**Kick-off memo: swing-arm sprue picker**

Owners of small injection moulding machines still take cold sprues out by hand, opening the gate at each shot. They need a swing-arm sprue picker that grips the sprue in the open mould, pulls it free, lifts it out and drops it beside the press. We expect to sell 400 a year. It is a low-priced machine, so cost matters a great deal.

**Fits onto:** the top of the fixed platen, by six M10 threads in two columns 100 mm apart, with rows 15, 55 and 95 mm from the edge on the mould side. The press offers 0.6 MPa compressed air, single-phase 230 V and its interlock contacts.

**Ratings:**
- payload 2 kg, on sprues 6 to 10 mm thick
- 550 mm down into the mould, 120 mm of pull along the machine
- 90 degrees of swing, to either side as the customer chooses
- 90 degrees of turn for the sprue
- 90 degrees aside by hand, for mould changes

**Reach:** the sprue hangs up to 240 mm below the platen's top and 100 to 200 mm from its face. Raised, everything over the mould must clear the platen's top by 240 mm. The drop point is 750 mm from the machine's centreline. Nothing may stand higher than 1,500 mm over the platen.

**Duty:** one shot every 15 s, day and night, in warm air with oil mist and plastic dust. The mould may wait no more than 3 s for the picker.

**Mass:** 45 kg at most, hung from one hoist hook.

**Safety:** the raised arm must not fall when air or power fails. The mould must not be able to close on the arm, even if the control program is wrong.

**Our shop:** as usual in this trade, we have cutting, machining, sheet metal, welding and coating in house or nearby, and suppliers for castings, mouldings, extrusions, gears, electronics and catalogue parts.

**Design reasoning**

**What one shot asks**

Every motion runs between two ends that the setter fixes once per mould. Nothing has to stop in between. The heaviest moments are the end of the lift stroke, a sprue that sticks, and the arm swung out and extended. I expect about 4 kg of arm and gripper, so 6 kg with the payload.

**Air on every axis**

Electric axes would need a motor, a reducer and a drive for each motion. Lifting 6 kg at 1.4 m/s alone takes 6 × 9.81 × 1.4 = 82 W before any acceleration. That buys free positioning that nobody asked for. Cylinders with adjustable stops do the same work for less. A filter-regulator sets 0.49 MPa, and I size the drives at that. Swivel stays manual.

**One tall arm between two rods**

A two-stage arm would stand lower, but needs a second guide and a belt, with more mass in motion. A single-stage arm tops out at 1,329 mm over the platen, inside the limit, so it wins.

The beam could be one bar with the arm on its side. With the arm's axis some 60 mm from the bar's, each lift stop of 0.3 kN would twist the bar by 18 N m. I use two 20 mm shafts, 150 mm apart, and pass the arm between them. With about 9 kg at 307 mm from the root bracket, the rods alone sag 90 × 307³ / (3 × 206,000 × 15,700) = 0.3 mm. Extruded covers screwed to both end brackets shield their outer sides.

The kick cylinder's bracket and the forward stop each clamp to the near rod with a hand lever. The gripper can therefore take a sprue from 56 mm off the platen's face, and draw back as far as 326 mm.

**The pull on a stuck sprue**

The kick cylinder has 20 mm bore and 120 mm stroke. It pushes with 154 N and pulls with 129 N. With the arm fully down the sprue is 876 mm below the rods, so a stuck sprue puts 129 × 0.876 = 113 N m on the carriage, and a blocked forward stroke 135. Four LM20 ball bushings, 50 mm apart on each rod, bear 2 × 1,370 N × 0.05 m = 137 N m. A stuck sprue stays inside that; a blocked forward stroke, with the weight added, slightly exceeds it. The forward line therefore needs its own regulator: at 0.4 MPa a block puts 126 N × 0.876 m = 110 N m on them.

**Lifting, and not falling**

A 25 mm cylinder pulls up with 202 N against 60 N of weight. The arm is a 22 by 40 mm 6063 extrusion carrying a size 15 rail, which runs in two blocks on the carriage. Hydraulic absorbers with 20 mm stroke take both ends.

A spring-thrown lock pin enters a catch on the arm's foot when the arm is up. Its 35 N spring wins below 35 / 151 mm² = 0.23 MPa. The loaded arm would only sink at about 60 / 412 mm² = 0.15 MPa, so the lock comes first.

**Swinging from below**

A rotary actuator on the swing axis would still need the shaft and its bearings, and costs more than a plain cylinder. I use a cushioned 40 mm cylinder with 125 mm stroke, pivoted low on the column and pushing a slotted crank. It gives 616 N × 49 mm = 30 N m with the arm upright and 616 × 72 mm = 44 N m swung out. There the payload asks 2 × 9.81 × 0.88 = 17 N m, and I estimate 30 in all. The slot is an arc about the cylinder's lower pivot, so moving the pin changes side and angle, from 60 to 90 degrees, while the arm stays upright.

The 42CrMo4 shaft runs in a 6205 and a 6005, 128.5 mm apart. The front one locates it.

**Turning and gripping**

A compact cylinder pushes a rack 10 mm past an 18-tooth pinion of module 0.7: 10 / 6.3 rad = 91 degrees. It shares the swing valve, so the sprue turns on the way out.

The gripper's 22 mm piston gives 186 N, less 37 N of spring, to a toggle that closes two toothed jaws. I estimate 94 N a jaw on an 8 mm sprue and 77 N on 10 mm.

**Column and swivel**

The column holds both bearing seats, the cylinder pivot, valves and electrics. A welded one would need many plates and still the same boring. At 400 a year a pattern pays, so it is sand cast in A356 round one core, with 8 mm walls and 2 degrees of draft. It stands on a steel turntable welded to a post and foot, clamped by an M16 lever. The foot sets the swivel's axis 110 mm behind the platen's face. At 85 mm, the turntable and the column's index ear would reach up to 25 mm past the face, only 142 mm above the platen's top, where 240 must stay clear.

Stopping 6 kg from 1.4 m/s in 20 mm takes 49 m/s², or 0.3 kN. At up to 438 mm from the swivel, with the arm swung out, that is 130 N m, and perhaps 190 if the absorber brakes unevenly. The turntable is relieved in the middle so that only a dry outer rim bears. I estimate that the clamp holds 184 N m. A spring index pin backs it up: alone it would bear 190 N m / 94 mm = 2.0 kN, or 40 MPa of shear.

**The other pieces**

- The carriage, and the brackets and plates that carry the beam and arm, are milled from 6061. Most take their outline and main bores in one set-up, which keeps the rod bores parallel.
- The column's covers and panels are DC01 sheet, 1.5 and 2 mm, laser cut and folded.
- Arm and beam covers use some 700 m of profile a year, enough for their own dies.
- Cylinders (except the gripper's), guides, absorbers, valves, levers and switches are bought.

**Keeping the mould off the arm**

One relay for "mould may close" is driven by the controller. A second, in series, is fed straight from the arm-up or swung-out switch. No program can bridge it. The valves have closed centres, so a stop halts each axis on its trapped air. A dump valve then vents the manifold, which throws the lock.

**Tubes and leads**

A 28 mm conduit arches from the valve box to the carriage. An energy chain of 38 mm bend radius takes the wrist's lines up to the arm, and they run down inside it. The kick's tubes lie behind the far beam cover.

**Building and servicing**

Pedestal first, then column, shaft, swing cylinder and crank. The rods go into the root bracket. Stop, carriage and kick bracket are threaded on, and the end plate closes the beam. The arm is fed into its blocks from above; foot plate and wrist follow. Valves and electrics come next, each behind a cover held by four screws, and the hand pendant with its tray comes last. An M12 thread in the column's crown takes the lifting eye.

**Check against the memo**

The model that follows still lacks the rod clamps, the kick's forward regulator, the fence and the second lifting point called for below; these and the answer on the drop point hold up its release.

- Strokes and angles (550 mm, 120 mm, 90 degrees each): met, by 550 and 120 mm cylinders, 91 degrees at the wrist, 124.9 of the swing's 125 mm stroke and a 90-degree swivel groove. Jaws that open from 1 to 16 mm take sprues of 6 to 10 mm.
- Payload 2 kg: not shown yet, and possible only with the lift throttled, and with the load's centre within 0.47 N m / 19.6 N = 24 mm of the wrist's axis, or it overpowers the wrist when swung out, which then needs a larger cylinder. At 1.4 m/s the stop asks 98 N, while friction of 0.4 holds 75 N on an 8 mm sprue and the rest hangs on the teeth. At 1 m/s it asks 50 N, against 62 on a 10 mm sprue, but 50 × 190 / 130 = 73 N if the absorber brakes unevenly. The kick's full pull of 129 N hangs on the teeth too. To be tested; unless the teeth hold, the gripper needs a larger piston. A slipping sprue flies off beside the press, and on the other side the top of the arm sweeps down as it swings out, 1,329 − 605 (the swing axis) = 724 mm from the centreline. A fence with gate switches in the stop circuit must close off both sides; its height and distance have to be worked out from how high the platen stands and how far a sprue can fly.
- Sprue depth: met, 271 mm against 240. Distance from the face: met, with the full pull: the jaws draw back to 326 mm, and need 200 + 120. Raised clearance: met, 270 mm under the open jaws, so a runner may hang 30 mm below them. The turntable and the column's index ear end at the platen's face.
- Drop point: met for sprues at least 145 mm below the platen's top, with up to 876 mm of reach. The depth stop ends the outward stroke too, so a shallower sprue is dropped short of 750 mm: missed there. At worst it falls at 750 − 145 = 605 mm. Question to the buyer: will a chute do, or is a second, air-shifted depth stop worth its price?
- Height: met, 1,329 mm against 1,500.
- Either side: met. With the kick set fully outboard on the other side, conduit and kick tubes as drawn fall short, so the shop cuts them longer for machines ordered for that side.
- Mould wait: 2 × 0.55 / 1.0 + 2 × 0.12 / 0.5 + 0.2 = 1.8 s of the 3 s allowed, plus starts, stops and valve delays. To be tested.
- Duty: about 5 s of motion per shot, of 15 s. For 2.1 million shots a year, the life of bushings, guide, bearings and gripper pins has to be worked out. Life of seals and absorbers in oil mist and dust to be tested.
- Mass: about 37 kg of the 45 allowed, to be weighed. Hanging level from one hook: missed. It hangs nose down, since beam and arm reach out in front of the lifting eye; it must be steadied by hand or by a second sling. To be tested. The beam needs a second lifting point between column and arm, so that two slings on the one hook carry it level; its place has to be worked out, in front of the centre of gravity and clear of conduit, tubes and kick stop.
- Platen threads: met, by six 11 mm holes in the foot. Air, mains and interlock contacts: met, by the filter-regulator, a 230 V power supply and one press connector.
- Raised arm without air or power: met for the lift at its top, by the lock; missed lower down and for the swing. Lower down, the arm rests on trapped air and sinks as the valve leaks. The swing has no lock and rests on trapped air throughout. Lift and swing cylinder need spring-applied rod clamps that let go only once air bears the load again; their force, size and price have to be worked out. Drawn in, either rod shows only 5 mm, so the lift cylinder must sit higher, and the swing cylinder needs a longer column on a shorter post.
- Mould interlock: met in the circuit, to be proved on the press.
- Cost: not costed; to be worked out before release.

One margin is thin: the swivel clamp may slip onto its index pin at a hard stop. Another is lacking until the kick's forward line has its regulator. The main regulator must stay at 0.49 MPa: at 0.6 a blocked kick, as drawn, would put 165 N m on bushings good for 137.

design.py (build123d, millimetres) builds the pieces and their assembly, and ends with product, the parts list, where each made piece names the folder of its shop programs. Its other words: bodies: what moves as one, the first standing still; joins: how the copies of a body hold; joints: a tree, each at 0 in the pose drawn; flexible: thin and springy; stops: copies that meet at the end of a range; loops: pins that close a linkage; couples: gears, screws, belts and cables; followers: pushed along until they touch; springs: their two ends; cables: drawn only; order: each copy with the way it comes from, and how far; show: about six seconds of the product at work; stands: false if it is held, hung or bolted down; mounted: what a wall, door or bench holds; edge: stands at a table's edge; part_of: the larger machine; in_place: wound, tied or threaded where it sits; yearly: how many are made in a year; spec: the ratings, loads, sizes and flows of such a product; drives: what moves each axis; tools: tool points with their payload. Part 1 of 5:

FILE: design.py
"""Pneumatic swing-arm sprue picker: swivel 90 deg, swing 90 deg, kick 120 mm, lift 550 mm, wrist 90 deg, 2 kg."""

import math
from functools import cache
from typing import NamedTuple

from build123d import *


PX, NX, PY, NY, UP, DOWN = (1, 0, 0), (-1, 0, 0), (0, 1, 0), (0, -1, 0), (0, 0, 1), (0, 0, -1)
SIDES = (-1, 1)
COARSE = {3: 0.5, 4: 0.7, 5: 0.8, 6: 1, 8: 1.25, 10: 1.5, 12: 1.75, 16: 2}
CLEARANCE = {3: 3.4, 4: 4.5, 5: 5.5, 6: 6.6, 8: 9, 10: 11}
COUNTERBORE = {4: 8, 5: 9.5, 6: 11, 8: 14.5}
CAP_HEAD = {3: (5.5, 2.5), 4: (7, 3), 5: (8.5, 4), 6: (10, 5), 8: (13, 6), 10: (16, 8), 12: (18, 10)}  # head, key
CLINCH = {3: (4.2, 6.3, 1.5), 4: (5.4, 7.9, 2)}  # shank, body, height
LEAD_IN, WIDE_LEAD_IN = 0.5, 1


class Drilling(NamedTuple):
    """One hole: its mouth, the way into the metal, and how it is finished (drill, tap or fit)."""
    at: tuple
    way: tuple
    d: float
    depth: float
    kind: str = "drill"
    blind: bool = False
    pitch: float = 0
    head: float = 0  # diameter of the counterbore, or of the countersink if nothing is sunk
    sunk: float = 0


def drilled(points, way, d, depth, blind=False):
    return [Drilling(p, way, d, depth, "drill", blind) for p in points]


def fitted(points, way, d, depth, blind=False):
    return [Drilling(p, way, d, depth, "fit", blind) for p in points]


def tapped(points, way, m, depth, blind=False, pitch=0):
    return [Drilling(p, way, m, depth, "tap", blind, pitch or COARSE[m]) for p in points]


def cleared(points, way, m, depth, sunk=0):
    return [Drilling(p, way, CLEARANCE[m], depth, head=COUNTERBORE[m] if sunk else 0, sunk=sunk) for p in points]


def on_x(x, points):
    return [(x, y, z) for y, z in points]


def on_y(y, points):
    return [(x, y, z) for x, z in points]


def on_z(z, points):
    return [(x, y, z) for x, y in points]


def polar(r, degrees):
    return r * math.cos(math.radians(degrees)), r * math.sin(math.radians(degrees))


def span(ends):
    return ends[1] - ends[0]


def mid(ends):
    return (ends[0] + ends[1]) / 2


def about(centre, size):
    return centre - size / 2, centre + size / 2


class AirCylinder(NamedTuple):
    """An air cylinder. cap: across its end caps; reach: from its front shoulder to the tip of the drawn-in rod; end, piston: their lengths."""
    bore: float
    stroke: float
    tube: float
    cap: float
    length: float
    nose: float
    nose_length: float
    rod: float
    thread: float
    pitch: float
    thread_length: float
    reach: float
    end: float = 18
    piston: float = 12


SWING_CYL = AirCylinder(40, 125, 45, 50, 219, 32, 18, 16, 12, 1.25, 24, 47, end=27, piston=40)
KICK_CYL = AirCylinder(20, 120, 23, 27, 173, 22, 21, 8, 8, 1.25, 13, 35)
LIFT_CYL = AirCylinder(25, 550, 27, 30, 626, 22, 24, 10, 10, 1.25, 22, 51)
PORT_D, PORT_PITCH, PORT_DEPTH = 9.73, 0.907, 7  # ports G1/8
TIE_ROD, SWING_PORT = (6, 37), (13.16, 1.337, 9)  # the swing cylinder has tie rods, and ports G1/4
ABSORBER_M, ABSORBER_CAP, ABSORBER_NUT, FINE = 14, 12, 5, 1.5
KICK_ABSORBER, LIFT_ABSORBER = (75, 12), (95, 20)  # body, stroke
LIFT_FLOAT = (24, 26, 17)  # the lift rod's floating joint: across, long, stud

# ---- Pedestal; heights from the platen
AXIS_Z = 605
FOOT_X, FOOT_W, FOOT_T, FOOT_BORE = (-110, 110), 125, 20, 49  # the front edge lies at the platen's face, flush with the index ear
PLATEN_BOLTS = [(FOOT_X[0] + row, s * 50) for row in (15, 55, 95) for s in SIDES]  # the small picker pattern of a platen
POST, POST_WALL, POST_H = (120, 60), 5, 122
TABLE_D, TABLE_T = 210, 18
TABLE_Z = FOOT_T + POST_H + TABLE_T
KING_D, KING_HEAD, KING_FLATS, KING_TENON = 30, (46, 8), 22, 20
KING_CLIP, KING_GROOVE, CLIP_RECESS = (35.6, 1.5), (28.6, 1.6), (44, 4.2)  # circlip DIN 471 30 x 1.5; each across and deep
SWIVEL, INDEX_R, INDEX_D, STOP_R, STOP_D, GROOVE_DEPTH = 90, 94, 8, 45, 10, 7
TABLE_RELIEF = (110, 0.5)  # the column is clamped on the rim outside it, which is fitted dry: only the king pin is greased
TRAY_X, TRAY_Y, TRAY_H, TRAY_SCREWS = (-81, 157), (-180, -FOOT_W / 2), 20, [(45, 12), (95, 12)]  # the pendant's tray
FOOT_HOLES = cleared(on_z(FOOT_T, PLATEN_BOLTS), DOWN, 10, FOOT_T) + tapped(on_y(TRAY_Y[1], TRAY_SCREWS), PY, 6, 10, True)
TABLE_HOLES = (fitted([(0, 0, -CLIP_RECESS[1])], DOWN, KING_D, TABLE_T - CLIP_RECESS[1])
               + fitted(on_z(0, [polar(INDEX_R, a) for a in (180, 180 - SWIVEL)]), DOWN, INDEX_D, TABLE_T))

# ---- Column and swing drive; from here on heights are from the swing axis
SOLE = TABLE_Z - AXIS_Z
COLUMN_FRONT = [-72] * 8 + [-68, -61, -56, -54, -54, -54, -54]  # one row each COLUMN_STEP, from the sole up
COLUMN_STEP, COLUMN_BACK, COLUMN_HALF, COLUMN_WALL, COLUMN_R, CAST_R, DRAFT = 35, 68, 60, 8, 14, 4, 2
CROWN_R, SHOULDER_Z, FLOOR_Z, SEAT_Z, SEAT_D = 43, -30, SOLE + 20, SOLE + 23, 46
LEVER_WINDOW, CABLE_WINDOW = ((-44, 40), (FLOOR_Z, -332)), ((-20, 20), (-116, -56))
EAR_X, EAR_W, EAR_T = (-110, -66), 32, 20
BOSS_D, BOSS_X, BOSS_INNER_X = 80, (-56, 86), (-38, 58)
SWING_BEARING, REAR_BEARING, FRONT_SHOULDER = (25, 52, 15, 33.6), (25, 47, 12, 32), 47.5  # 6205 and 6005: bore, outside, width, inner ring
CAP_D, CAP_T, CAP_BORE = 79, 4, 44
CAP_SCREWS = [polar(33, a) for a in (45, 135, 225, 315)]
SHAFT_HEAD_D, SHAFT_HEAD_X, SHAFT_COLLAR, SHAFT_TAIL = 35, (-119, -60), 31, 23
SHAFT_FILLET, BEARING_CORNER = 0.8, 1  # the fillet at the collar lies within the corner of the 6205's ring
THREAD_UNDER = 2  # the lock nuts' thread runs out under the rear ring
CRANK_X, CRANK_HUB, CRANK_BAR, CRANK_SLOT, CRANK_SWEEP, CRANK_EAR = (109, 127), 48, 32, 12.5, 15.5, (28, 39)
HUB_X = (101, CRANK_X[1])  # the hub's boss on the column's side
SWING_X, PIVOT_Z, SWING_LENGTH, SWING_LEAN = 96, -398, 320, 7.1  # a lean of 7.1 deg sets 90 deg of swing, 15.5 sets 60
PIVOT_D, PIVOT_BOSS, EYE_W, ROD_END_W, ROD_END_L = 12, 30, 19.6, 16, 50
ROD_END_HEAD, ROD_END_SHANK, ROD_END_COLLAR = 32, 17.5, (22, 19, 6.5)  # ISO 12240-4, series K, size 12; collar: across, flats, long
PIVOT_X, M10_WASHER = about(SWING_X, 20), (20, 10.5, 2)
PIVOT_FACE = PIVOT_X[0] - M10_WASHER[2]
ROOT_KEY, CRANK_KEY = (10, 8, 36, 5), (8, 7, 25, 4)  # DIN 6885: wide, high, long, depth in the shaft
LOCK_NUT_T, SLIT, MILLED_SLIT = 7, 2, 3.4
PANEL_SCREWS = [(s * 31, z) for z in (-45, -165) for s in SIDES]
FAR_PANEL_SCREWS = [(s * 31, z) for z in (-45, -105) for s in SIDES]
FILTER_Z = -275
FILTER_SCREWS = [(s * 30, FILTER_Z + 29) for s in SIDES]
MANIFOLD_Z, MANIFOLD_T, VALVE_T, VALVE_X = (-174, -119), 22, 27, [19 * (k - 1.5) for k in range(4)]
MANIFOLD_SCREWS = [(a * 19, mid(MANIFOLD_Z) + b * 21) for a in SIDES for b in SIDES]
PENDANT_SOCKET = Drilling((COLUMN_BACK, -36, -405), NX, 16, COLUMN_WALL + 3, "tap", pitch=FINE, head=24, sunk=2)
CROWN_HOLE = tapped([(0, 0, CROWN_R)], DOWN, 12, COLUMN_WALL + 1)  # for the lifting eye, and the key that runs the swivel lever down
# Both seats are M7, bored in line. The front ring stops on its shoulder and locates the shaft; the rear one follows the spacer
BEARING_SEATS = (fitted([(BOSS_X[0], 0, 0)], PX, SWING_BEARING[1] - 0.02, SWING_BEARING[2], True)
                 + drilled([(BOSS_X[0], 0, 0)], PX, FRONT_SHOULDER, BOSS_INNER_X[0] - BOSS_X[0] + 2)
                 + fitted([(BOSS_X[1], 0, 0)], NX, REAR_BEARING[1] - 0.02, BOSS_X[1] - BOSS_INNER_X[1] + 2))
COLUMN_HOLES = (tapped(on_x(BOSS_X[0], CAP_SCREWS), PX, 4, 10, True) + tapped(on_x(BOSS_X[1], CAP_SCREWS), NX, 4, 10, True)
                + tapped([(PIVOT_FACE, 0, PIVOT_Z)], NX, 10, 17, True) + [PENDANT_SOCKET] + CROWN_HOLE
                + tapped(on_y(-COLUMN_HALF, PANEL_SCREWS), PY, 5, COLUMN_WALL + 1)
                + tapped(on_y(COLUMN_HALF, FAR_PANEL_SCREWS + FILTER_SCREWS), NY, 5, COLUMN_WALL + 1)
                + tapped(on_y(COLUMN_HALF, MANIFOLD_SCREWS), NY, 4, COLUMN_WALL + 1)
                + tapped([(-INDEX_R, 0, SOLE)], UP, 16, EAR_T + 1, pitch=FINE) + fitted([(STOP_R, 0, SOLE)], UP, STOP_D - 0.02, FLOOR_Z - SOLE))
CRANK_SCREW = cleared([(mid(HUB_X), -CRANK_EAR[0] / 2, 29)], PY, 8, CRANK_EAR[0] / 2, sunk=3)
CRANK_HOLES = (fitted([(HUB_X[0], 0, 0)], PX, SHAFT_TAIL, span(HUB_X)) + CRANK_SCREW
               + tapped([(mid(HUB_X), 0, CRANK_SCREW[0].at[2])], PY, 8, CRANK_EAR[0] / 2))

# ---- Electric box on the operator's side, valve box on the far side
THIN, THICK = 1.5, 2  # covers; panels and brackets
BOX_HALF, BOX_FRONT, BOX_Z, BOX_CORNER, BOX_EDGE = 47, -100, (-269, 15), 30, 3
PANEL_HALF, PANEL_LIP, PANEL_FACE = BOX_HALF - THIN, 78, COLUMN_HALF + THICK
SILL_Z, SILL_Y, BOX_SEAM = BOX_Z[0] + 3, -98, 0.3
BOX_SCREWS, VALVE_BOX_SCREWS = [(-71, -35), (-71, -250)], [(71, -15), (71, -165)]
ROCKER_AT, ROCKER_CUT, BUTTON_AT, BUTTON_D = (-17, -65), (21, 27), (26, -104), 16
VENT_AT, VENT, VENT_PITCH, VENT_COUNT, BUZZER_PITCH = (-13, -107), (28, 3.5), 7, 5, 36
BUZZER_SCREWS = [(VENT_AT[0] + a * BUZZER_PITCH / 2, VENT_AT[1] + b * BUZZER_PITCH / 2) for a in SIDES for b in SIDES]
SUPPLY_SCREWS = [(8 + 15 * k, -49 - 15 * k) for k in range(3)]
SUPPLY_X, SUPPLY_Z, SUPPLY_T = (1.5, 40.5), (-86, -16), 31
GROMMET_AT, GROMMET_D, EARTH_AT, COVER_EARTH = (0, -100), 25, (-28, -20), (-8, -82, BOX_Z[1])
BOARD, BOARD_T, BOARD_Z, STANDOFF = (78, 116), 1.6, -192, (4.2, 10)
BOARD_PLUGS = {"valves": (-13.5, 52), "switches": (16.5, 52), "buzzer": (-33, 43), "air": (-21.5, 43), "pendant": (-1, 43), "supply": (17, 43),
               "stop": (29, 43), "press": (0, -52)}
BOARD_SCREWS = [(a * 34, b * 53) for a in SIDES for b in SIDES]
SOCKET_Y, SOCKET_CUT, PLUG_ELBOW = -82.5, (56, 20), (28, 70)
SOCKET_SCREWS = [(a * 35, SOCKET_Y + b * 8.75) for a in SIDES for b in SIDES]  # housing size 10A, 70 x 17.5
VALVE_BACK, VALVE_BOX_Z, GLAND_AT, GLAND_M, CONDUIT_D = 160, (-185, 15), (17, 102), 32, 28
ROOF_GROMMET = (-24, 102)
VALVE_SCREWS, VALVE_PORTS, VALVE_FITTING, TUBE_BENDS = [(0, -21), (0, 21)], (-8, 8), 10, (19, 31)
REDUCER_L, TEE_Z, TEE_RUN, TEE_BRANCH, PENDANT_PLUG_L = 14, -212, 36, 17, 50
DUMP_X, DUMP_OUTLET, DUMP_COIL, FILTER_AXIS = (22, 62), (70, 18), (24, 30), 28
BOX_NUTS, VALVE_BOX_NUTS = [[h for s in SIDES for h in drilled(on_x(s * (PANEL_HALF - THICK), at), (s, 0, 0), CLINCH[4][0], THICK)]
                            for at in (BOX_SCREWS, VALVE_BOX_SCREWS)]
SOCKET_NUTS = drilled(on_z(SILL_Z + THICK, SOCKET_SCREWS), DOWN, CLINCH[3][0], THICK)

# ---- Swinging frame
ROD_D, ROD_Y, ROD_X = 20, 75, (-550, -80)
CLAMP_BORE, FAR_BORE = ROD_D + 0.06, ROD_D + 0.1  # the hand-set sliders run on bought rod
RODS = [(s * ROD_Y, 0) for s in SIDES]
ROOT_X, ROOT_HUB, ROOT_LUG = (-110, -62), 58, (30, 49)
END_X, END_NOTCH, END_BELLY = (-562, -542), (42, -17), -33
BEAM_X, BEAM_HALF, BEAM_FLAT, BEAM_EDGE, BEAM_LIP, BEAM_WALL = (-556, ROOT_X[1]), 112, 9, (107, 22), 90, 2
BEAM_LIP_T = 1.6  # the lips pass over the painted plates with play, and the cover seats on its facets
FRAME_HALF_H = BEAM_EDGE[1] - BEAM_WALL
FACET = math.degrees(math.atan2(BEAM_HALF - BEAM_EDGE[0], BEAM_EDGE[1] - BEAM_FLAT))
END_COVER_SCREWS, ROOT_COVER_SCREWS = (-550,), (-101, -71)
KICK_BRACKET_X, KICK_STOP_X, CLAMP_R, CLAMP_Y, RETURN_ABSORBER_Y = (-521, -507), (-314, -302), 17, -57, -30


def facet_points(xs, under=0, sides=SIDES):
    """Mouths and ways of the screws in the sloping facets of the beam covers."""
    ny, nz = polar(1, FACET)
    y, z = mid((BEAM_HALF, BEAM_EDGE[0])) - under * ny, mid((BEAM_FLAT, BEAM_EDGE[1])) - under * nz
    return [((x, a * y, b * z), (0, -a * ny, -b * nz)) for a in sides for b in SIDES for x in xs]


def facet_threads(xs):
    return [h for p, way in facet_points(xs, BEAM_WALL) for h in tapped([p], way, 4, 10, True)]


def lever_holes(x, blind=False):
    return cleared([(x, CLAMP_Y, CLAMP_R)], DOWN, 6, CLAMP_R) + tapped([(x, CLAMP_Y, 0)], DOWN, 6, CLAMP_R, blind)


BEAM_COVER_HOLES = [h for p, way in facet_points(END_COVER_SCREWS + ROOT_COVER_SCREWS, sides=(1,)) for h in cleared([p], way, 4, BEAM_WALL + 0.5)]
ROOT_CLAMP_SCREW = cleared([(mid(ROOT_X), -ROOT_LUG[0] / 2 - 4, -39)], PY, 8, ROOT_LUG[0] / 2 + 4, sunk=10)
ROOT_ROD_SCREWS = cleared(on_x(ROOT_X[1], RODS), NX, 8, ROOT_X[1] - ROD_X[1], sunk=9)
END_ROD_SCREWS = cleared(on_x(END_X[0], RODS), PX, 8, ROD_X[0] - END_X[0], sunk=8)
ROOT_HOLES = (fitted([(ROOT_X[0], 0, 0)], PX, SHAFT_HEAD_D, span(ROOT_X)) + fitted(on_x(ROOT_X[0], RODS), PX, ROD_D, ROD_X[1] - ROOT_X[0], True)
              + ROOT_ROD_SCREWS + ROOT_CLAMP_SCREW + tapped([(mid(ROOT_X), 0, ROOT_CLAMP_SCREW[0].at[2])], PY, 8, ROOT_LUG[0] / 2)
              + facet_threads(ROOT_COVER_SCREWS))
END_HOLES = fitted(on_x(END_X[1], RODS), NX, ROD_D, END_X[1] - ROD_X[0], True) + END_ROD_SCREWS + facet_threads(END_COVER_SCREWS)
GUIDE_ROD_HOLES = tapped([(0, 0, 0)], PX, 8, 20, True) + tapped([(span(ROD_X), 0, 0)], NX, 8, 20, True)
KICK_BRACKET_HOLES = (fitted(on_x(KICK_BRACKET_X[0], RODS[:1]), PX, CLAMP_BORE, span(KICK_BRACKET_X)) + lever_holes(mid(KICK_BRACKET_X))
                      + fitted(on_x(KICK_BRACKET_X[0], RODS[1:]), PX, FAR_BORE, span(KICK_BRACKET_X))
                      + drilled([(KICK_BRACKET_X[0], 0, 0)], PX, KICK_CYL.nose + 0.25, span(KICK_BRACKET_X))
                      + tapped([(KICK_BRACKET_X[0], RETURN_ABSORBER_Y, 0)], PX, ABSORBER_M, span(KICK_BRACKET_X), pitch=FINE))
KICK_STOP_HOLES = fitted([(KICK_STOP_X[0], -ROD_Y, 0)], PX, CLAMP_BORE, span(KICK_STOP_X)) + lever_holes(mid(KICK_STOP_X), True)

# ---- Carriage; from here on x is from the middle of the arm
ARM_X = -417
CARRIAGE_X, CARRIAGE_R, CARRIAGE_WALL_X, CARRIAGE_GAP, CARRIAGE_KEEL, KEEL_Z = (-63, 17), 20, -47, (-50, 23), (-26, 60), -42
BUSHING_D, BUSHING_L, BUSHING_X, BUSHING_FIT = 32, 42, (-51, -1), 0.03  # LM20UU, two on each rod, pressed in with retaining compound
LIFT_AT, LIFT_SEAT_Z, LIFT_POCKET = (-11, 40), -26, 33
GUIDE_X, GUIDE_W, GUIDE_Z, BLOCK_Z, BLOCK = (CARRIAGE_WALL_X, -35), 44, (-88, 67), (-34, 36), (19.5, 34, 57)
BLOCK_SCREWS = [(a * 13, b * 13) for a in SIDES for b in SIDES]  # size 15 guide block, 26 x 26
GUIDE_SCREWS, BUFFER_SCREWS = [(s * 14, z) for z in (-34, 12) for s in SIDES], [(-43, -1), (-43, 12)]
GUIDE_DOWELS, GUIDE_DOWEL, GUIDE_LEDGE = [(0, -35), (0, 13)], (5, 20), 2.5  # dowels and the blocks' datum ledge aim the arm along its cylinder
BUFFER_Y, BUFFER_TOP, BUFFER_FRONT, KICK_ABSORBER_Z, KICK_ABSORBER_X = (-50, -26), 95, 11, -21, 34
LIFT_ABSORBER_X, LIFT_ABSORBER_Z, BUFFER_LUG_X, BUFFER_NOTCH_Z = -4, 111, -3, (8, 57)
SHELF_SCREWS, SWITCH_PLATE_SCREWS, UP_SWITCH_SCREWS = [(-17, 66), (7, 66)], [(-15, -50), (4, -50)], [(-5, -68), (-5, -80)]
LOCK_Z, LOCK_PIN, LOCK_BORE, LOCK_STROKE, LOCK_NOSE, LOCK_BODY = -76, 8, 16, 7, 12, (20, 38)
SHELF_X, SHELF_LEFT, SHELF_Z = (7, 53), -30, (51, 97)
CHAIN_X, CHAIN_Y, CHAIN_Z, CHAIN_R, CHAIN_PITCH, CHAIN_LINKS, CHAIN_RISE = 30, -112, 190, 38, 30, 19, 452
CHAIN_W, CHAIN_T, CHAIN_FOOT, CHAIN_SCREW, CHAIN_BOXED = 30, 20, 11.5, (7, 24), 3
CHAIN_BOX_W, CHAIN_BOX_Y, CHAIN_BOX_TOP = 40, (CHAIN_Y - CHAIN_FOOT - THIN, -101), 264
CHAIN_BOX_SCREWS = [(CHAIN_X + s * CHAIN_SCREW[0], CHAIN_Z - CHAIN_SCREW[1]) for s in SIDES]
CONDUIT_END, CONDUIT_TILT, HOLDER_SCREWS = (16, -74, 124), 12, [(33, -66), (45, -66)]
SHELF_WIRE, SHELF_GROMMET = (15, -84), 8
CARRIAGE_WALL = CARRIAGE_WALL_X - CARRIAGE_X[0]
# The kick rod's coupling floats in the carriage's wall, its head shut in by the guide plate; play: sideways, endwise
COUPLING_D, COUPLING_L, COUPLING_HEAD, COUPLING_HEX, COUPLING_PLAY = 13, 15, (17, 3), (11, 10), (0.5, 0.3)
COUPLING_SEAT = Drilling((CARRIAGE_WALL_X, 0, 0), NX, COUPLING_D + 2 * COUPLING_PLAY[0], CARRIAGE_WALL,
                         head=COUPLING_HEAD[0] + 2 * COUPLING_PLAY[0], sunk=COUPLING_HEAD[1] + COUPLING_PLAY[1])
COUPLING_HOLE = tapped([(0, 0, COUPLING_L)], DOWN, KICK_CYL.thread, KICK_CYL.thread_length, True)
CARRIAGE_GUIDE_HOLES = cleared(on_x(CARRIAGE_X[0], GUIDE_SCREWS), PX, 6, CARRIAGE_WALL, sunk=6.5)
CARRIAGE_BUFFER_HOLES = cleared(on_x(CARRIAGE_X[0], BUFFER_SCREWS), PX, 6, CARRIAGE_WALL, sunk=6.5)
UP_ABSORBER_AT, UP_BRACKET_Z, UP_BRACKET_SCREWS = (27, 55), (-56, KEEL_Z), [(11.5, 31), (11.5, 48)]
UP_BRACKET_SCREW_HOLES = cleared(on_z(UP_BRACKET_Z[0], UP_BRACKET_SCREWS), UP, 5, span(UP_BRACKET_Z))
UP_BRACKET_HOLES = UP_BRACKET_SCREW_HOLES + tapped(on_z(UP_BRACKET_Z[0], [UP_ABSORBER_AT]), UP, ABSORBER_M, span(UP_BRACKET_Z), pitch=FINE)
BUSHING_MOUTHS = fitted(on_x(CARRIAGE_X[0], RODS), PX, BUSHING_D - BUSHING_FIT, 1)
CARRIAGE_HOLES = (fitted(on_x(CARRIAGE_X[1], RODS), NX, BUSHING_D - BUSHING_FIT, span(CARRIAGE_X)) + CARRIAGE_GUIDE_HOLES + CARRIAGE_BUFFER_HOLES
                  + fitted(on_x(CARRIAGE_X[0], GUIDE_DOWELS), PX, GUIDE_DOWEL[0] - 0.02, CARRIAGE_WALL)
                  + [COUPLING_SEAT]
                  + tapped(on_z(KEEL_Z, UP_BRACKET_SCREWS), UP, 5, 8, True)
                  + drilled(on_z(LIFT_SEAT_Z, [LIFT_AT]), DOWN, LIFT_CYL.nose + 0.25, LIFT_SEAT_Z - KEEL_Z))
GUIDE_BLOCK_HOLES = cleared([(GUIDE_X[0], y, z0 + z) for z0 in BLOCK_Z for y, z in BLOCK_SCREWS], PX, 4, span(GUIDE_X), sunk=4.5)
GUIDE_HOLES = (GUIDE_BLOCK_HOLES + tapped(on_x(GUIDE_X[0], GUIDE_SCREWS), PX, 6, span(GUIDE_X))
               + fitted(on_x(GUIDE_X[0], GUIDE_DOWELS), PX, GUIDE_DOWEL[0] + 0.02, span(GUIDE_X))
               + tapped([(GUIDE_X[0], 0, LOCK_Z)], PX, LOCK_NOSE, span(GUIDE_X), pitch=1))
BUFFER_HOLES = (tapped(on_x(CARRIAGE_WALL_X, BUFFER_SCREWS), PX, 6, 13, True)
                + tapped(on_y(BUFFER_Y[0], SHELF_SCREWS + SWITCH_PLATE_SCREWS), PY, 4, 8, True)
                + tapped([(BUFFER_FRONT, mid(BUFFER_Y), KICK_ABSORBER_Z)], NX, ABSORBER_M, BUFFER_FRONT - BUFFER_LUG_X, pitch=FINE)
                + tapped([(LIFT_ABSORBER_X, mid(BUFFER_Y), BUFFER_TOP)], DOWN, ABSORBER_M, BUFFER_TOP - BUFFER_NOTCH_Z[1], pitch=FINE))

# ---- Arm
ARM, ARM_WALL, ARM_Z, ARM_PORTS, ARM_RIBS, ARM_CAP_T = (22, 40), 2.5, (-91, 718), [(0, -15), (0, 15)], (6.5, 5), 3
RAIL_Z, RAIL_W, RAIL_H, RAIL_SINK = (-89, 717), 15, 12.5, 5.3
RAIL_SCREWS = [(0, -76 + 60 * k) for k in range(14)]
DEPTH_STOP_Z, DEPTH_STOP_X, DEPTH_STOP_Y, DEPTH_EAR_T = (625, 651), (-42, -12), (-18, 18), 8
DEPTH_SET = DEPTH_STOP_Z[0] - LIFT_ABSORBER_Z - ABSORBER_CAP  # the stroke that the stop is set to
DEPTH_SPARE = LIFT_CYL.stroke - DEPTH_SET
LIMIT_SCREW = (13.5, DEPTH_STOP_Z[1] + DEPTH_SPARE + CAP_HEAD[4][0] / 2)
HANGER_Z, HANGER_SCREWS, HANGER_X = (496, 630), [(0, 560), (0, 615)], 47
HANGER_Y = CHAIN_Y + 2 * CHAIN_R + CHAIN_FOOT
HANGER_TIE_X, HANGER_TIE_Z, HANGER_TIE_W = 31.5, 589, 21
TUBE_SLOTS, TUBE_SLOT = (-45, 465), (44, 18)
FOOT_PLATE_Z, CATCH_X, CATCH_W, CATCH_TOP = (-101, ARM_Z[0]), (-34, -25), 22, -64
CATCH_SCREWS = [(mid(CATCH_X), s * 7) for s in SIDES]
ARM_END_HOLES = tapped(on_z(ARM_Z[0], ARM_PORTS), UP, 5, 14, True) + tapped(on_z(ARM_Z[1], ARM_PORTS), DOWN, 5, 14, True)
ARM_HOLES = (tapped(on_x(-ARM[0] / 2, RAIL_SCREWS), PX, 4, ARM_RIBS[0]) + tapped(on_x(-ARM[0] / 2, [LIMIT_SCREW]), PX, 4, 6.5, True)
             + tapped(on_x(ARM[0] / 2, HANGER_SCREWS), NX, 4, ARM_RIBS[1]))
DEPTH_BOLTS = [(-28, mid(DEPTH_STOP_Z) + s * 6.5) for s in SIDES]  # they hold 2.3 kN; the absorber pushes with 0.7
DEPTH_BOLT_HOLES = cleared(on_y(DEPTH_STOP_Y[1], DEPTH_BOLTS), NY, 6, DEPTH_STOP_Y[1])
DEPTH_STOP_HOLES = DEPTH_BOLT_HOLES + tapped(on_y(0, DEPTH_BOLTS), NY, 6, 14, True)
CATCH_HOLES = tapped(on_z(ARM_Z[0], CATCH_SCREWS), UP, 4, 8, True) + drilled([(CATCH_X[1], 0, LOCK_Z)], NX, LOCK_PIN + 2, span(CATCH_X))

# ---- Wrist and gripper; from the wrist axis at the underside of the foot plate
WRIST_X, HOUSING_X, HOUSING_W, HOUSING_H, UPPER_SEAT = 2, (-17, 23), 44, 49, 10
WRIST_BEARING, UPPER_BEARING = (15, 28, 7, 19.2), (10, 22, 6, 13.8)  # 6902 and 6900
RETAINER_T, RETAINER_SCREWS, HOUSING_BORE, HOUSING_SHOULDER, CONNECTOR_AT = 3, [(4, s * 17) for s in SIDES], 24, 18, (HOUSING_X[0], -8, -14)
MODULE, TEETH, BACKLASH, PINION_Z, PINION_NECK, PINION_COLLAR = 0.7, 18, 0.06, (-24, -UPPER_SEAT), (10.5, 7), (18, 3)
PITCH_R = MODULE * TEETH / 2
RACK_AT, RACK_D, RACK_Y, RACK_STUD = (9, -18), 10, (-21, 13), (4, 7)
RACK_BUSH, RACK_CUP, CUP_FLANGE, CUP_DEPTH = (12, RACK_D, 15), 14, (15, 3), 15.5  # the rack runs in a bush and a closed bronze cup
WRIST_CYL, WRIST_CYL_L, WRIST_STROKE, WRIST_CYL_SINK, WRIST_PORTS = 30, 40, 10, 5.5, (-30, -54)
WRIST_CYL_SCREWS = [(RACK_AT[0] + a * 10, RACK_AT[1] + b * 10) for a in SIDES for b in SIDES]
WRIST_LONG_SCREWS, WRIST_TOP_SCREWS = [(-11.5, s * 16.5) for s in SIDES], [(17, -5), (17, 14)]
SHANK_D, SHANK_L, SHANK_FILLET, GRIP_CLAMP_Z, GRIP_CLAMP_Y = 15, 12.5, 1, (-79, -53), (-16, 12)
NOTCH, NOTCH_Z = (5, 1.5), about(mid(GRIP_CLAMP_Z), 14)  # a clamp screw lies in a notch of each stub, to clock it and keep it in
NOTCH_Y = NOTCH[1] - SHANK_D / 2
GRIPPER, GRIPPER_Z, GRIP_BORE, GRIP_BORE_TOP, GRIP_PORT_Z, GRIP_SWITCH_Z = (25, 34), (-152, GRIP_CLAMP_Z[0]), 22, -107, -90, -98
FORK_Z, FORK_WEB, FORK_GAP, FORK_SPIGOT, FORK_SCREWS = (-206, GRIPPER_Z[0]), 6, 12.4, 2, [(0, s * 14) for s in SIDES]
PISTON_H, PISTON_ROD, TANG, SEAL_Z, SEAL_GROOVE, MAGNET = 14, 8, 4, GRIP_BORE_TOP - 6, (18.5, 2.6), (10, 3)
ROD_BUSH, STOP_BOSS = (10, PISTON_ROD, 15), 13  # the piston stops on the boss that holds its bush, with the jaws 1 mm apart
JAW_PIVOT, JAW_T, JAW_L, JAW_TAIL, JAW_TAIL_LEAN, JAW_OPEN = (9, -200), 12, 33, 24, 14, 17  # 85 N a jaw on a 9 mm sprue
JAW_FACE, JAW_TOOTH, JAW_ROWS = 0.5 - JAW_PIVOT[0], (2, 0.8), 11  # cross-cut teeth: pitch, depth
LINK_L, LINK_W, LINK_T, PIN_D, PIN_TIGHT, PIN_FREE = 15, 8, 4, 4, 3.98, 4.03
SPRING_D, SPRING_WIRE, SPRING_FREE, SPRING_COILS = 17, 1.4, 47, 7  # 23 to 37 N, against 10 N of seal friction
SPRING_Z = (FORK_Z[1] + FORK_SPIGOT, GRIP_BORE_TOP - PISTON_H)


def toggle(opening):
    """The tail pin (y, z) of a jaw that stands open by that angle, and the height of the piston's pin."""
    dz, dy = polar(JAW_TAIL, JAW_TAIL_LEAN - opening)
    y, z = JAW_PIVOT[0] + dy, JAW_PIVOT[1] + dz
    return (y, z), z + math.sqrt(LINK_L ** 2 - y ** 2)


TAIL_PIN, CENTRE_PIN_Z = toggle(JAW_OPEN)
GRIP_STROKE = CENTRE_PIN_Z - toggle(0)[1]
STOP_BOSS_Z = SPRING_Z[1] - GRIP_STROKE
FOOT_ARM_HOLES = cleared(on_z(FOOT_PLATE_Z[0], ARM_PORTS), UP, 5, span(FOOT_PLATE_Z), sunk=5.5)
FOOT_CATCH_HOLES = cleared(on_z(FOOT_PLATE_Z[0], CATCH_SCREWS), UP, 4, span(FOOT_PLATE_Z))
FOOT_PLATE_HOLES = (FOOT_ARM_HOLES + FOOT_CATCH_HOLES
                    + cleared([(WRIST_X + x, y, FOOT_PLATE_Z[0]) for x, y in WRIST_TOP_SCREWS], UP, 4, span(FOOT_PLATE_Z))
                    + tapped([(WRIST_X + x, y, FOOT_PLATE_Z[0]) for x, y in WRIST_LONG_SCREWS], UP, 4, span(FOOT_PLATE_Z))
                    + tapped(on_z(FOOT_PLATE_Z[0], [LIFT_AT]), UP, LIFT_CYL.thread, span(FOOT_PLATE_Z), pitch=LIFT_CYL.pitch))
HOUSING_LONG_HOLES = cleared(on_z(-HOUSING_H, WRIST_LONG_SCREWS), UP, 4, HOUSING_H, sunk=22)
RETAINER_HOLES = [Drilling(p, UP, CLEARANCE[3], RETAINER_T, head=6.8) for p in on_z(-HOUSING_H - RETAINER_T, RETAINER_SCREWS)]
CONNECTOR_HOLE = tapped([CONNECTOR_AT], PX, 3, 5, True)
WRIST_SEATS = [seat for size, z in ((WRIST_BEARING, -HOUSING_H), (UPPER_BEARING, -UPPER_SEAT))
               for seat in fitted([(0, 0, z)], UP, size[1] - 0.01, size[2], True)]  # M7
HOUSING_HOLES = ([Drilling((0, 0, -HOUSING_H), UP, HOUSING_SHOULDER, HOUSING_H, head=HOUSING_BORE, sunk=HOUSING_H - UPPER_SEAT)] + WRIST_SEATS
                 + HOUSING_LONG_HOLES + tapped(on_z(0, WRIST_TOP_SCREWS), DOWN, 4, 8, True)
                 + fitted(on_y(-HOUSING_W / 2, [RACK_AT]), PY, RACK_BUSH[0] - 0.03, HOUSING_W)
                 + tapped(on_y(-HOUSING_W / 2, WRIST_CYL_SCREWS), PY, 3, 7, True) + tapped(on_z(-HOUSING_H, RETAINER_SCREWS), UP, 3, 9, True)
                 + CONNECTOR_HOLE)
PINION_SHAFT_Z = (GRIP_CLAMP_Z[1] - SHANK_L, UPPER_BEARING[2] - UPPER_SEAT)
GRIP_CLAMP_BOLTS, CLAMP_THREAD_X = [(NOTCH_Y - 2.1, z) for z in NOTCH_Z], 5
GRIP_CLAMP_BOLT_HOLES = [Drilling(p, PX, CLEARANCE[4], GRIPPER[0] / 2 + CLAMP_THREAD_X, blind=True, head=COUNTERBORE[4], sunk=4.5)
                         for p in on_x(-GRIPPER[0] / 2, GRIP_CLAMP_BOLTS)]
GRIP_CLAMP_MOUTH = Drilling((0, 0, GRIP_CLAMP_Z[0]), UP, SHANK_D, 2, head=SHANK_D + 2 * WIDE_LEAD_IN)  # clears the shank's fillet
GRIP_CLAMP_HOLES = (fitted([(0, 0, GRIP_CLAMP_Z[1])], DOWN, SHANK_D, span(GRIP_CLAMP_Z)) + GRIP_CLAMP_BOLT_HOLES
                    + tapped(on_x(CLAMP_THREAD_X, GRIP_CLAMP_BOLTS), PX, 4, GRIPPER[0] / 2 - CLAMP_THREAD_X))
GRIPPER_HOLES = (fitted([(0, 0, GRIPPER_Z[0])], UP, GRIP_BORE, GRIP_BORE_TOP - GRIPPER_Z[0], True)
                 + [Drilling((0, 0, GRIP_BORE_TOP), UP, 8, GRIP_PORT_Z + 3 - GRIP_BORE_TOP, blind=True, head=16, sunk=1)]
                 + drilled([(GRIPPER[0] / 2, 0, mid(SPRING_Z) - 5)], NX, 2, 3)  # vents the spring's room
                 + tapped([(0, GRIPPER[1] / 2, GRIP_PORT_Z)], NY, 5, 6, True) + drilled([(0, GRIPPER[1] / 2, GRIP_PORT_Z)], NY, 3, GRIPPER[1] / 2, True)
                 + tapped(on_z(GRIPPER_Z[0], FORK_SCREWS), UP, 3, 8, True) + tapped([(-GRIPPER[0] / 2, 0, GRIP_SWITCH_Z)], PX, 3, 5, True))
FORK_SCREW_HOLES = cleared(on_z(FORK_Z[1], FORK_SCREWS), DOWN, 3, FORK_WEB)
FORK_HOLES = (fitted([(0, 0, STOP_BOSS_Z)], DOWN, ROD_BUSH[0] - 0.02, STOP_BOSS_Z - FORK_Z[1] + FORK_WEB) + FORK_SCREW_HOLES
              + fitted([(-GRIPPER[0] / 2, s * JAW_PIVOT[0], JAW_PIVOT[1]) for s in SIDES], PX, PIN_TIGHT, GRIPPER[0])
              + drilled([(-GRIPPER[0] / 2, 0, CENTRE_PIN_Z)], PX, 5, GRIPPER[0]))
PISTON_HOLES = fitted([(TANG / 2, 0, CENTRE_PIN_Z)], NX, PIN_TIGHT, TANG)
MAGNET_HOLE = drilled([(0, 0, GRIP_BORE_TOP)], DOWN, MAGNET[0] + 0.1, MAGNET[1] + 0.2, True)
JAW_TAIL_AT = polar(JAW_TAIL, 90 - JAW_TAIL_LEAN)
JAW_HOLES = fitted([(JAW_T / 2, 0, 0)], NX, PIN_FREE, JAW_T) + fitted(on_x(TANG / 2, [JAW_TAIL_AT]), NX, PIN_TIGHT, (JAW_T + TANG) / 2)
LINK_HOLES = fitted([(LINK_T, 0, 0), (LINK_T, 0, -LINK_L)], NX, PIN_FREE, LINK_T)
KING_HOLES = tapped([(0, 0, KING_TENON)], DOWN, 16, KING_TENON + TABLE_T + KING_HEAD[1])

# ---- Turned pieces: rows of (diameter, from, to) along the axis
KING_STEPS = [(KING_HEAD[0], -TABLE_T - KING_HEAD[1], -TABLE_T), (KING_D - 0.06, -TABLE_T, KING_TENON)]
KING_GROOVE_Z = (-CLIP_RECESS[1], KING_GROOVE[1] - CLIP_RECESS[1])
SHAFT_THREAD, SHAFT_RELIEF, RELIEF_X = (BOSS_X[1] - THREAD_UNDER, HUB_X[0]), 24.7, (BOSS_X[0] + SWING_BEARING[2] + 1, BOSS_X[1] - REAR_BEARING[2] - 1)
SHAFT_STEPS = [(SHAFT_HEAD_D - 0.02, *SHAFT_HEAD_X), (SHAFT_COLLAR, SHAFT_HEAD_X[1], BOSS_X[0]), (SWING_BEARING[0] + 0.01, BOSS_X[0], RELIEF_X[0]),
               (REAR_BEARING[0] - 0.01, RELIEF_X[0], HUB_X[0]), (SHAFT_TAIL - 0.02, HUB_X[0], HUB_X[1] + 2)]  # journals k5 and g6
CRANK_KEY_X = HUB_X[1] - CRANK_KEY[2] / 2
SPACER = (31, 25.2, span(BOSS_X) - SWING_BEARING[2] - REAR_BEARING[2])  # outside, bore, length
PIN_SPACER = (25, 12.2, CRANK_X[0] - SWING_X - ROD_END_W / 2)  # it bridges the slot: 25 kN bear at 130 MPa
COUPLING_NECK = COUPLING_SEAT.sunk - CARRIAGE_WALL
COUPLING_STEPS = [(COUPLING_HEAD[0], COUPLING_NECK - COUPLING_HEAD[1], COUPLING_NECK), (COUPLING_D, COUPLING_NECK, COUPLING_L)]
COLLAR_Z = WRIST_BEARING[2] - HOUSING_H
PINION_STEPS = [(SHANK_D - 0.02, PINION_SHAFT_Z[0], -HOUSING_H), (WRIST_BEARING[0] + 0.01, -HOUSING_H, COLLAR_Z),
                (PINION_COLLAR[0], COLLAR_Z, COLLAR_Z + PINION_COLLAR[1]), (MODULE * (TEETH + 2), COLLAR_Z + PINION_COLLAR[1], PINION_Z[1]),
                (UPPER_BEARING[0] + 0.01, PINION_Z[1], PINION_SHAFT_Z[1])]  # collar and pinion lie against the two inner rings
NECK_Z = (PINION_Z[0] - PINION_NECK[1], PINION_Z[0])  # the hob runs out here
CUP_STEPS, CUP_HOLE = [(RACK_BUSH[0], -RACK_CUP, 0), (CUP_FLANGE[0], 0, CUP_FLANGE[1])], fitted([(0, 0, -RACK_CUP)], UP, RACK_D, CUP_DEPTH, True)
RACK_STEPS = [(RACK_STUD[0], RACK_Y[0] - RACK_STUD[1], RACK_Y[0] - 1.5), (3, RACK_Y[0] - 1.5, RACK_Y[0]), (RACK_D - 0.05, *RACK_Y)]
PISTON_STEPS = [(PISTON_ROD - 0.05, CENTRE_PIN_Z - 4.5, SPRING_Z[1]), (GRIP_BORE - 0.1, SPRING_Z[1], GRIP_BORE_TOP)]


# ---------------------------------------------------------------- features
CUT = Mode.SUBTRACT
STANDING = (Align.CENTER, Align.CENTER, Align.MIN)


def block(x, y, z, mode=Mode.ADD):
    with Locations((mid(x), mid(y), mid(z))):
        Box(abs(span(x)), abs(span(y)), abs(span(z)), mode=mode)


def post(d, start, way, length, mode=Mode.ADD):
    with Locations(Plane(start, z_dir=way)):
        Cylinder(d / 2, length, align=STANDING, mode=mode)


def disc(d, z0, z1, mode=Mode.ADD):
    post(d, (0, 0, z0), UP, z1 - z0, mode)


def hexagon(flats, z0, z1, mode=Mode.ADD):
    with BuildSketch(Plane.XY.offset(z0)) as shape:
        RegularPolygon(flats / 2, 6, major_radius=False)
    extrude(shape.sketch, z1 - z0, mode=mode)


def outline(corners):
    """A polygon in the open sketch; a third number rounds that corner."""
    Polygon(*[c[:2] for c in corners], align=None)
    for c in corners:
        if len(c) == 3:
            round_at(c[:2], c[2])


def round_at(point, radius):
    fillet(vertices().sort_by_distance((*point, 0))[0], radius)


def folded(line, t, r=None):
    """The section of a sheet along its middle line, with square bends of inner radius r."""
    r = r or t
    ways = [(Vector(b) - Vector(a)).normalized() for a, b in zip(line, line[1:])]
    left, right = [], []
    for point, a, b in zip(line, ways[:1] + ways, ways + ways[-1:]):
        turn = round(a.cross(b).Z)
        along = a + b if turn else a
        for side, corners in ((1, left), (-1, right)):
            corner = (point[0] - side * along.Y * t / 2, point[1] + side * along.X * t / 2)
            corners.append((*corner, r if turn == side else r + t) if turn else corner)
    outline(left + right[::-1])


def stepped_profile(steps):
    """(radius, place) along a stepped shaft, with a lead-in on every outer edge."""
    points = []
    for k, (d, start, end) in enumerate(steps):
        before, after = steps[k - 1][0] if k else 0, steps[k + 1][0] if k + 1 < len(steps) else 0
        points += [(d / 2 - LEAD_IN, start), (d / 2, start + LEAD_IN)] if d - before > 3 * LEAD_IN else [(d / 2, start)]
        points += [(d / 2, end - LEAD_IN), (d / 2 - LEAD_IN, end)] if d - after > 3 * LEAD_IN else [(d / 2, end)]
    return points


def stepped(steps):
    with BuildSketch(Plane.XZ) as half:
        Polygon((0, steps[0][1]), *stepped_profile(steps), (0, steps[-1][2]), align=None)
    revolve(half.sketch, Axis.Z)


def groove(d, z):
    with BuildSketch(Plane.XY.offset(z[0])) as waste:
        Circle(d)
        Circle(d / 2, mode=CUT)
    extrude(waste.sketch, span(z), mode=CUT)


def drill(holes):
    """Cuts a table of holes, with tap-drill depth, counterbores, countersinks and the lead-ins of fits."""
    for h in holes:
        r = h.d / 2
        if h.sunk:
            wall = [(h.head / 2, 0), (h.head / 2, h.sunk), (r, h.sunk)]
        elif h.head or h.kind == "fit":
            mouth = h.head / 2 or r + LEAD_IN
            wall = [(mouth, 0), (r, mouth - r)]
        else:
            wall = [(r, 0)]
        wall.append((r, h.depth))
        if h.kind == "tap" and h.blind:
            wall += [(r - h.pitch / 2, h.depth), (r - h.pitch / 2, h.depth + 2 * h.pitch)]
        with BuildSketch(Plane(Plane(h.at, z_dir=h.way).location * Plane.XZ.location)) as half:
            Polygon((0, 0), *wall, (0, wall[-1][1]), align=None)
        revolve(half.sketch, Axis(h.at, h.way), mode=CUT)


def across(y):
    """The upright sketch plane (x, z) at y; it extrudes toward the operator."""
    return Plane.XZ.offset(-y)


# ---------------------------------------------------------------- pedestal
def make_foot(holes=FOOT_HOLES):
    with BuildPart() as part:
        with BuildSketch(), Locations((mid(FOOT_X), 0)):
            RectangleRounded(span(FOOT_X), FOOT_W, 8)
        extrude(amount=FOOT_T)
        disc(FOOT_BORE, 0, FOOT_T, CUT)  # lets the king pin in
        drill(holes)
    return part.part


def make_post():
    with BuildPart() as part:
        with BuildSketch():
            RectangleRounded(*POST, 2 * POST_WALL)
            RectangleRounded(POST[0] - 2 * POST_WALL, POST[1] - 2 * POST_WALL, POST_WALL, mode=CUT)
        extrude(amount=POST_H)
    return part.part


def make_turntable(holes=TABLE_HOLES):
    with BuildPart() as part:
        disc(TABLE_D, -TABLE_T, 0)
        with BuildSketch():  # the groove that ends the swivel
            with BuildLine(mode=Mode.PRIVATE):
                arc = CenterArc((0, 0), STOP_R, -SWIVEL, SWIVEL)
            SlotArc(arc, STOP_D + 0.3)
        extrude(amount=-GROOVE_DEPTH, mode=CUT)
        disc(TABLE_RELIEF[0], -TABLE_RELIEF[1], 0, CUT)
        disc(CLIP_RECESS[0], -CLIP_RECESS[1], 0, CUT)
        drill(holes)
    return part.part


def make_king_pin(holes=KING_HOLES):
    with BuildPart() as part:
        stepped(KING_STEPS)
        with BuildSketch(Plane.XY.offset(-1)):  # the tenon turns it with the column
            Circle(KING_D)
            SlotOverall(KING_D - 2.2, KING_FLATS - 0.2, mode=CUT)
        extrude(amount=KING_TENON + 1, mode=CUT)
        chamfer(part.faces().sort_by(Axis.Z)[-1].edges(), WIDE_LEAD_IN)
        groove(KING_GROOVE[0], KING_GROOVE_Z)
        drill(holes)
    return part.part


def make_pendant_tray():
    """The pendant lies between three lips and the foot, to which the fourth is screwed."""
    t = THICK
    x, y = (TRAY_X[0] + 2 * t, TRAY_X[1] - 2 * t), (TRAY_Y[0] + 2 * t, TRAY_Y[1] - 2 * t)
    with BuildPart() as part:
        block(x, y, (0, t))
        with BuildSketch(across(y[1] - t)):
            folded([(TRAY_X[0] + t / 2, TRAY_H), (TRAY_X[0] + t / 2, t / 2), (TRAY_X[1] - t / 2, t / 2), (TRAY_X[1] - t / 2, TRAY_H)], t)
        extrude(amount=span(y) - 2 * t)
        for edge, ends in ((TRAY_Y[0] + t / 2, (x[0] + t, 30)), (TRAY_Y[1] - t / 2, (30, FOOT_X[1] - 5))):
            with BuildSketch(Plane.YZ.offset(ends[0])):
                folded([(mid(y), t / 2), (edge, t / 2), (edge, TRAY_H)], t)
            extrude(amount=span(ends))
        drill(cleared(on_y(TRAY_Y[1], TRAY_SCREWS), NY, 6, t))
    return part.part


# ---------------------------------------------------------------- column
@cache
def column_body(wall=0, below=0):
    """The column's skin, or the room inside it; both halves lean in from the parting at y = 0."""
    half, back = COLUMN_HALF - wall, COLUMN_BACK - wall
    lean, r = half * math.tan(math.radians(DRAFT)), COLUMN_R - wall
    with BuildPart() as part:
        for row, front in enumerate(COLUMN_FRONT[:1] + COLUMN_FRONT, -1):
            x = front + wall
            with BuildSketch(Plane.XY.offset(SOLE + row * COLUMN_STEP)):
                outline([(x, 0), (x + lean, -half, r), (back - lean, -half, r), (back, 0), (back - lean, half, r), (x + lean, half, r)])
        loft()
        low = FLOOR_Z if wall else SOLE - below
        slope = math.degrees(math.atan2(SHOULDER_Z, COLUMN_HALF) + math.acos(CROWN_R / math.hypot(SHOULDER_Z, COLUMN_HALF)))
        (y, z), (dy, dz) = polar(CROWN_R - wall, slope), polar(80, slope - 90)
        with BuildSketch(Plane.YZ):  # shoulders that rise to a crown round the swing axis
            with BuildLine():
                Polyline((y, z), (y + dy, z + dz), (y + dy, low), (-y - dy, low), (-y - dy, z + dz), (-y, z))
                ThreePointArc((-y, z), (0, CROWN_R - wall), (y, z))
            make_face()
        extrude(amount=150, both=True, mode=Mode.INTERSECT)
    return part.part


def window(x, z):
    with Locations((mid(x), mid(z))):
        RectangleRounded(span(x), span(z), 12)

@cache
def column_room(seat=SEAT_Z, reach=COLUMN_HALF + 5):
    """What the core leaves free: the hollow, less its bosses, and the windows."""
    with BuildPart() as part:
        add(column_body(COLUMN_WALL))
        fillet(part.faces().sort_by(Axis.Z)[0].edges(), CAST_R)
        post(BOSS_D - 4, (BOSS_INNER_X[0], 0, 0), NX, 20, CUT)
        post(BOSS_D - 4, (BOSS_INNER_X[1], 0, 0), PX, 20, CUT)
        disc(SEAT_D, SOLE, seat, CUT)
        with BuildSketch(across(-SEAT_D / 2 - 5)):
            window(*LEVER_WINDOW)
        extrude(amount=reach - SEAT_D / 2 - 5)
        with BuildSketch(Plane.XZ):
            window(*CABLE_WINDOW)
        extrude(amount=reach, both=True)
    return part.part


@cache
def column_outside(stock=0):
    """The skin with its bosses; stock stands on the faces that are machined."""
    with BuildPart() as part:
        add(column_body(0, stock))
        post(BOSS_D, (BOSS_X[0] - stock, 0, 0), PX, span(BOSS_X) + 2 * stock)
        post(PIVOT_BOSS, (COLUMN_BACK - 5, 0, PIVOT_Z), PX, PIVOT_FACE + stock - COLUMN_BACK + 5)
        for d, z in ((BOSS_D, 0), (PIVOT_BOSS, PIVOT_Z)):  # a blend round each boss on the back
            x, r = COLUMN_BACK - (d / 2 + CAST_R) * math.tan(math.radians(DRAFT)) - 0.3, z + d / 2
            with BuildSketch(Plane.XZ):
                Polygon((x, z), (x + CAST_R, z), (x + CAST_R, r), (x, r + 2.7), align=None)
                with Locations((x + CAST_R, r + CAST_R)):
                    Circle(CAST_R, mode=CUT)
            revolve(axis=Axis((0, 0, z), PX))
        for side in SIDES:  # the ear for the index plunger
            with BuildSketch(Plane.XZ), Locations((mid(EAR_X), SOLE)):
                Rectangle(span(EAR_X), 2 * EAR_T)
            extrude(amount=side * EAR_W / 2, taper=DRAFT)
        block((-150, 150), (-80, 80), (SOLE - 40, SOLE - stock), CUT)
    return part.part


def make_column(holes=COLUMN_HOLES + BEARING_SEATS):
    with BuildPart() as part:
        add(column_outside())
        add(column_room(), mode=CUT)
        with BuildSketch(Plane.XY.offset(SOLE)):
            SlotOverall(KING_D - 2, KING_FLATS)
        extrude(amount=SEAT_Z - SOLE, mode=CUT)
        chamfer(part.faces().sort_by(Axis.Z)[0].inner_wires()[0].edges(), WIDE_LEAD_IN)
        drill(holes)
    return part.part


def make_swing_shaft():
    with BuildPart() as part:
        stepped(SHAFT_STEPS)
        fillet(part.edges().filter_by(GeomType.CIRCLE).sort_by_distance((0, 0, BOSS_X[0]))[0], SHAFT_FILLET)
        groove(SHAFT_RELIEF, RELIEF_X)
        for (w, _, length, depth), d, z, side in ((ROOT_KEY, SHAFT_HEAD_D, mid(ROOT_X), 1), (CRANK_KEY, SHAFT_TAIL, CRANK_KEY_X, 1)):
            with BuildSketch(across(side * (d / 2 - depth))), Locations((0, z)):
                SlotOverall(length, w, rotation=90)
            extrude(amount=-side * depth, mode=CUT)
    return part.part


def ring(outside, bore, length):
    with BuildPart() as part:
        disc(outside, 0, length)
        disc(bore, 0, length, CUT)
    return part.part


def make_bearing_spacer():
    return ring(*SPACER)


def make_pin_spacer():
    return ring(*PIN_SPACER)


CAP_HOLES = [Drilling(p, DOWN, CLEARANCE[4], CAP_T, head=9) for p in on_z(CAP_T, CAP_SCREWS)]


def make_bearing_cap(holes=CAP_HOLES):
    with BuildPart() as part:
        disc(CAP_D, 0, CAP_T)
        disc(CAP_BORE, 0, CAP_T, CUT)
        drill(holes)
    return part.part


def keyway_reach(key, d):
    return d / 2 - key[3] + key[1] + 0.3


def make_crank(holes=CRANK_HOLES):
    with BuildPart() as part:
        with BuildSketch(Plane.YZ.offset(CRANK_X[0])):
            with BuildLine(mode=Mode.PRIVATE):  # an arc about the cylinder's pivot: the arm stays upright wherever the pin is set
                arc = CenterArc((0, PIVOT_Z), SWING_LENGTH, 90 - CRANK_SWEEP, 2 * CRANK_SWEEP)
            bar = PIVOT_Z + SWING_LENGTH
            Polygon((-16, 0), (-20, bar), (20, bar), (16, 0), align=None)
            SlotArc(arc, CRANK_BAR)
            Circle(CRANK_HUB / 2)
            for s in SIDES:
                round_at((s * 19, bar + CRANK_BAR / 2), 18)
                round_at((s * 17, -17), 12)
            SlotArc(arc, CRANK_SLOT, mode=CUT)
        extrude(amount=span(CRANK_X))
        with BuildSketch(Plane.YZ.offset(HUB_X[0])):
            Circle(CRANK_HUB / 2)
            with Locations((0, CRANK_EAR[1] / 2)):
                RectangleRounded(*CRANK_EAR, 2)
            for s in SIDES:
                round_at((s * CRANK_EAR[0] / 2, 20), 4.5)
        extrude(amount=span(HUB_X))
        drill(holes)
        if holes:
            block(HUB_X, about(0, SLIT), (0, CRANK_EAR[1]), CUT)
            block(HUB_X, (0, keyway_reach(CRANK_KEY, SHAFT_TAIL)), about(0, CRANK_KEY[0]), CUT)
    return part.part


def panel_back(side, z, lips, screws):
    """A panel on that side of the column, with a lip at each edge for the cover's screws."""
    x, y = PANEL_HALF - THICK / 2, side * (COLUMN_HALF + THICK / 2)
    with BuildSketch(Plane.XY.offset(lips[0])) as channel:
        folded([(-x, side * PANEL_LIP), (-x, y), (x, y), (x, side * PANEL_LIP)], THICK)
    extrude(channel.sketch, span(lips))
    block(about(0, PANEL_WEB), about(y, THICK), z)
    post(GROMMET_D, (GROMMET_AT[0], side * COLUMN_HALF, GROMMET_AT[1]), (0, side, 0), THICK, CUT)
    drill(cleared(on_y(side * COLUMN_HALF, screws), (0, side, 0), 5, THICK))


PANEL_WEB = 2 * (PANEL_HALF - 2.5 * THICK)
STANDOFFS = [(x, BOARD_Z + z) for x, z in BOARD_SCREWS]


def make_electric_panel():
    half, roof, lips = PANEL_HALF - BOX_SEAM, BOX_Z[1] - THIN - BOX_SEAM, (SILL_Z + 8, -20)
    with BuildPart() as part:
        panel_back(-1, (lips[0], roof - BOX_CORNER), lips, PANEL_SCREWS)
        with BuildSketch(across(-COLUMN_HALF)):  # its head shuts the box up to the roof
            outline([(-half, lips[1] + THICK), (half, lips[1] + THICK), (half, roof, BOX_CORNER - THIN - BOX_SEAM), (-half, roof)])
        extrude(amount=THICK)
        y, z = -COLUMN_HALF - THICK / 2, SILL_Z + THICK / 2
        with BuildSketch(Plane.YZ):  # the sill carries the press connector, and shuts the box below
            folded([(y, z + 10), (y, z), (SILL_Y, z)], THICK)
        extrude(amount=PANEL_WEB / 2, both=True)
        with BuildSketch(Plane.XY.offset(SILL_Z)):
            outline([(-half, y - 2 * THICK), (-half, SILL_Y, BOX_EDGE), (half, SILL_Y, BOX_EDGE), (half, y - 2 * THICK)])
        extrude(amount=THICK)
        block(about(0, SOCKET_CUT[0]), about(SOCKET_Y, SOCKET_CUT[1]), about(z, THICK), CUT)
        drill(drilled(on_y(-COLUMN_HALF, STANDOFFS), NY, STANDOFF[0], THICK) + drilled(on_y(-COLUMN_HALF, [EARTH_AT]), NY, 4, THICK))
        drill(BOX_NUTS + SOCKET_NUTS)
    return part.part
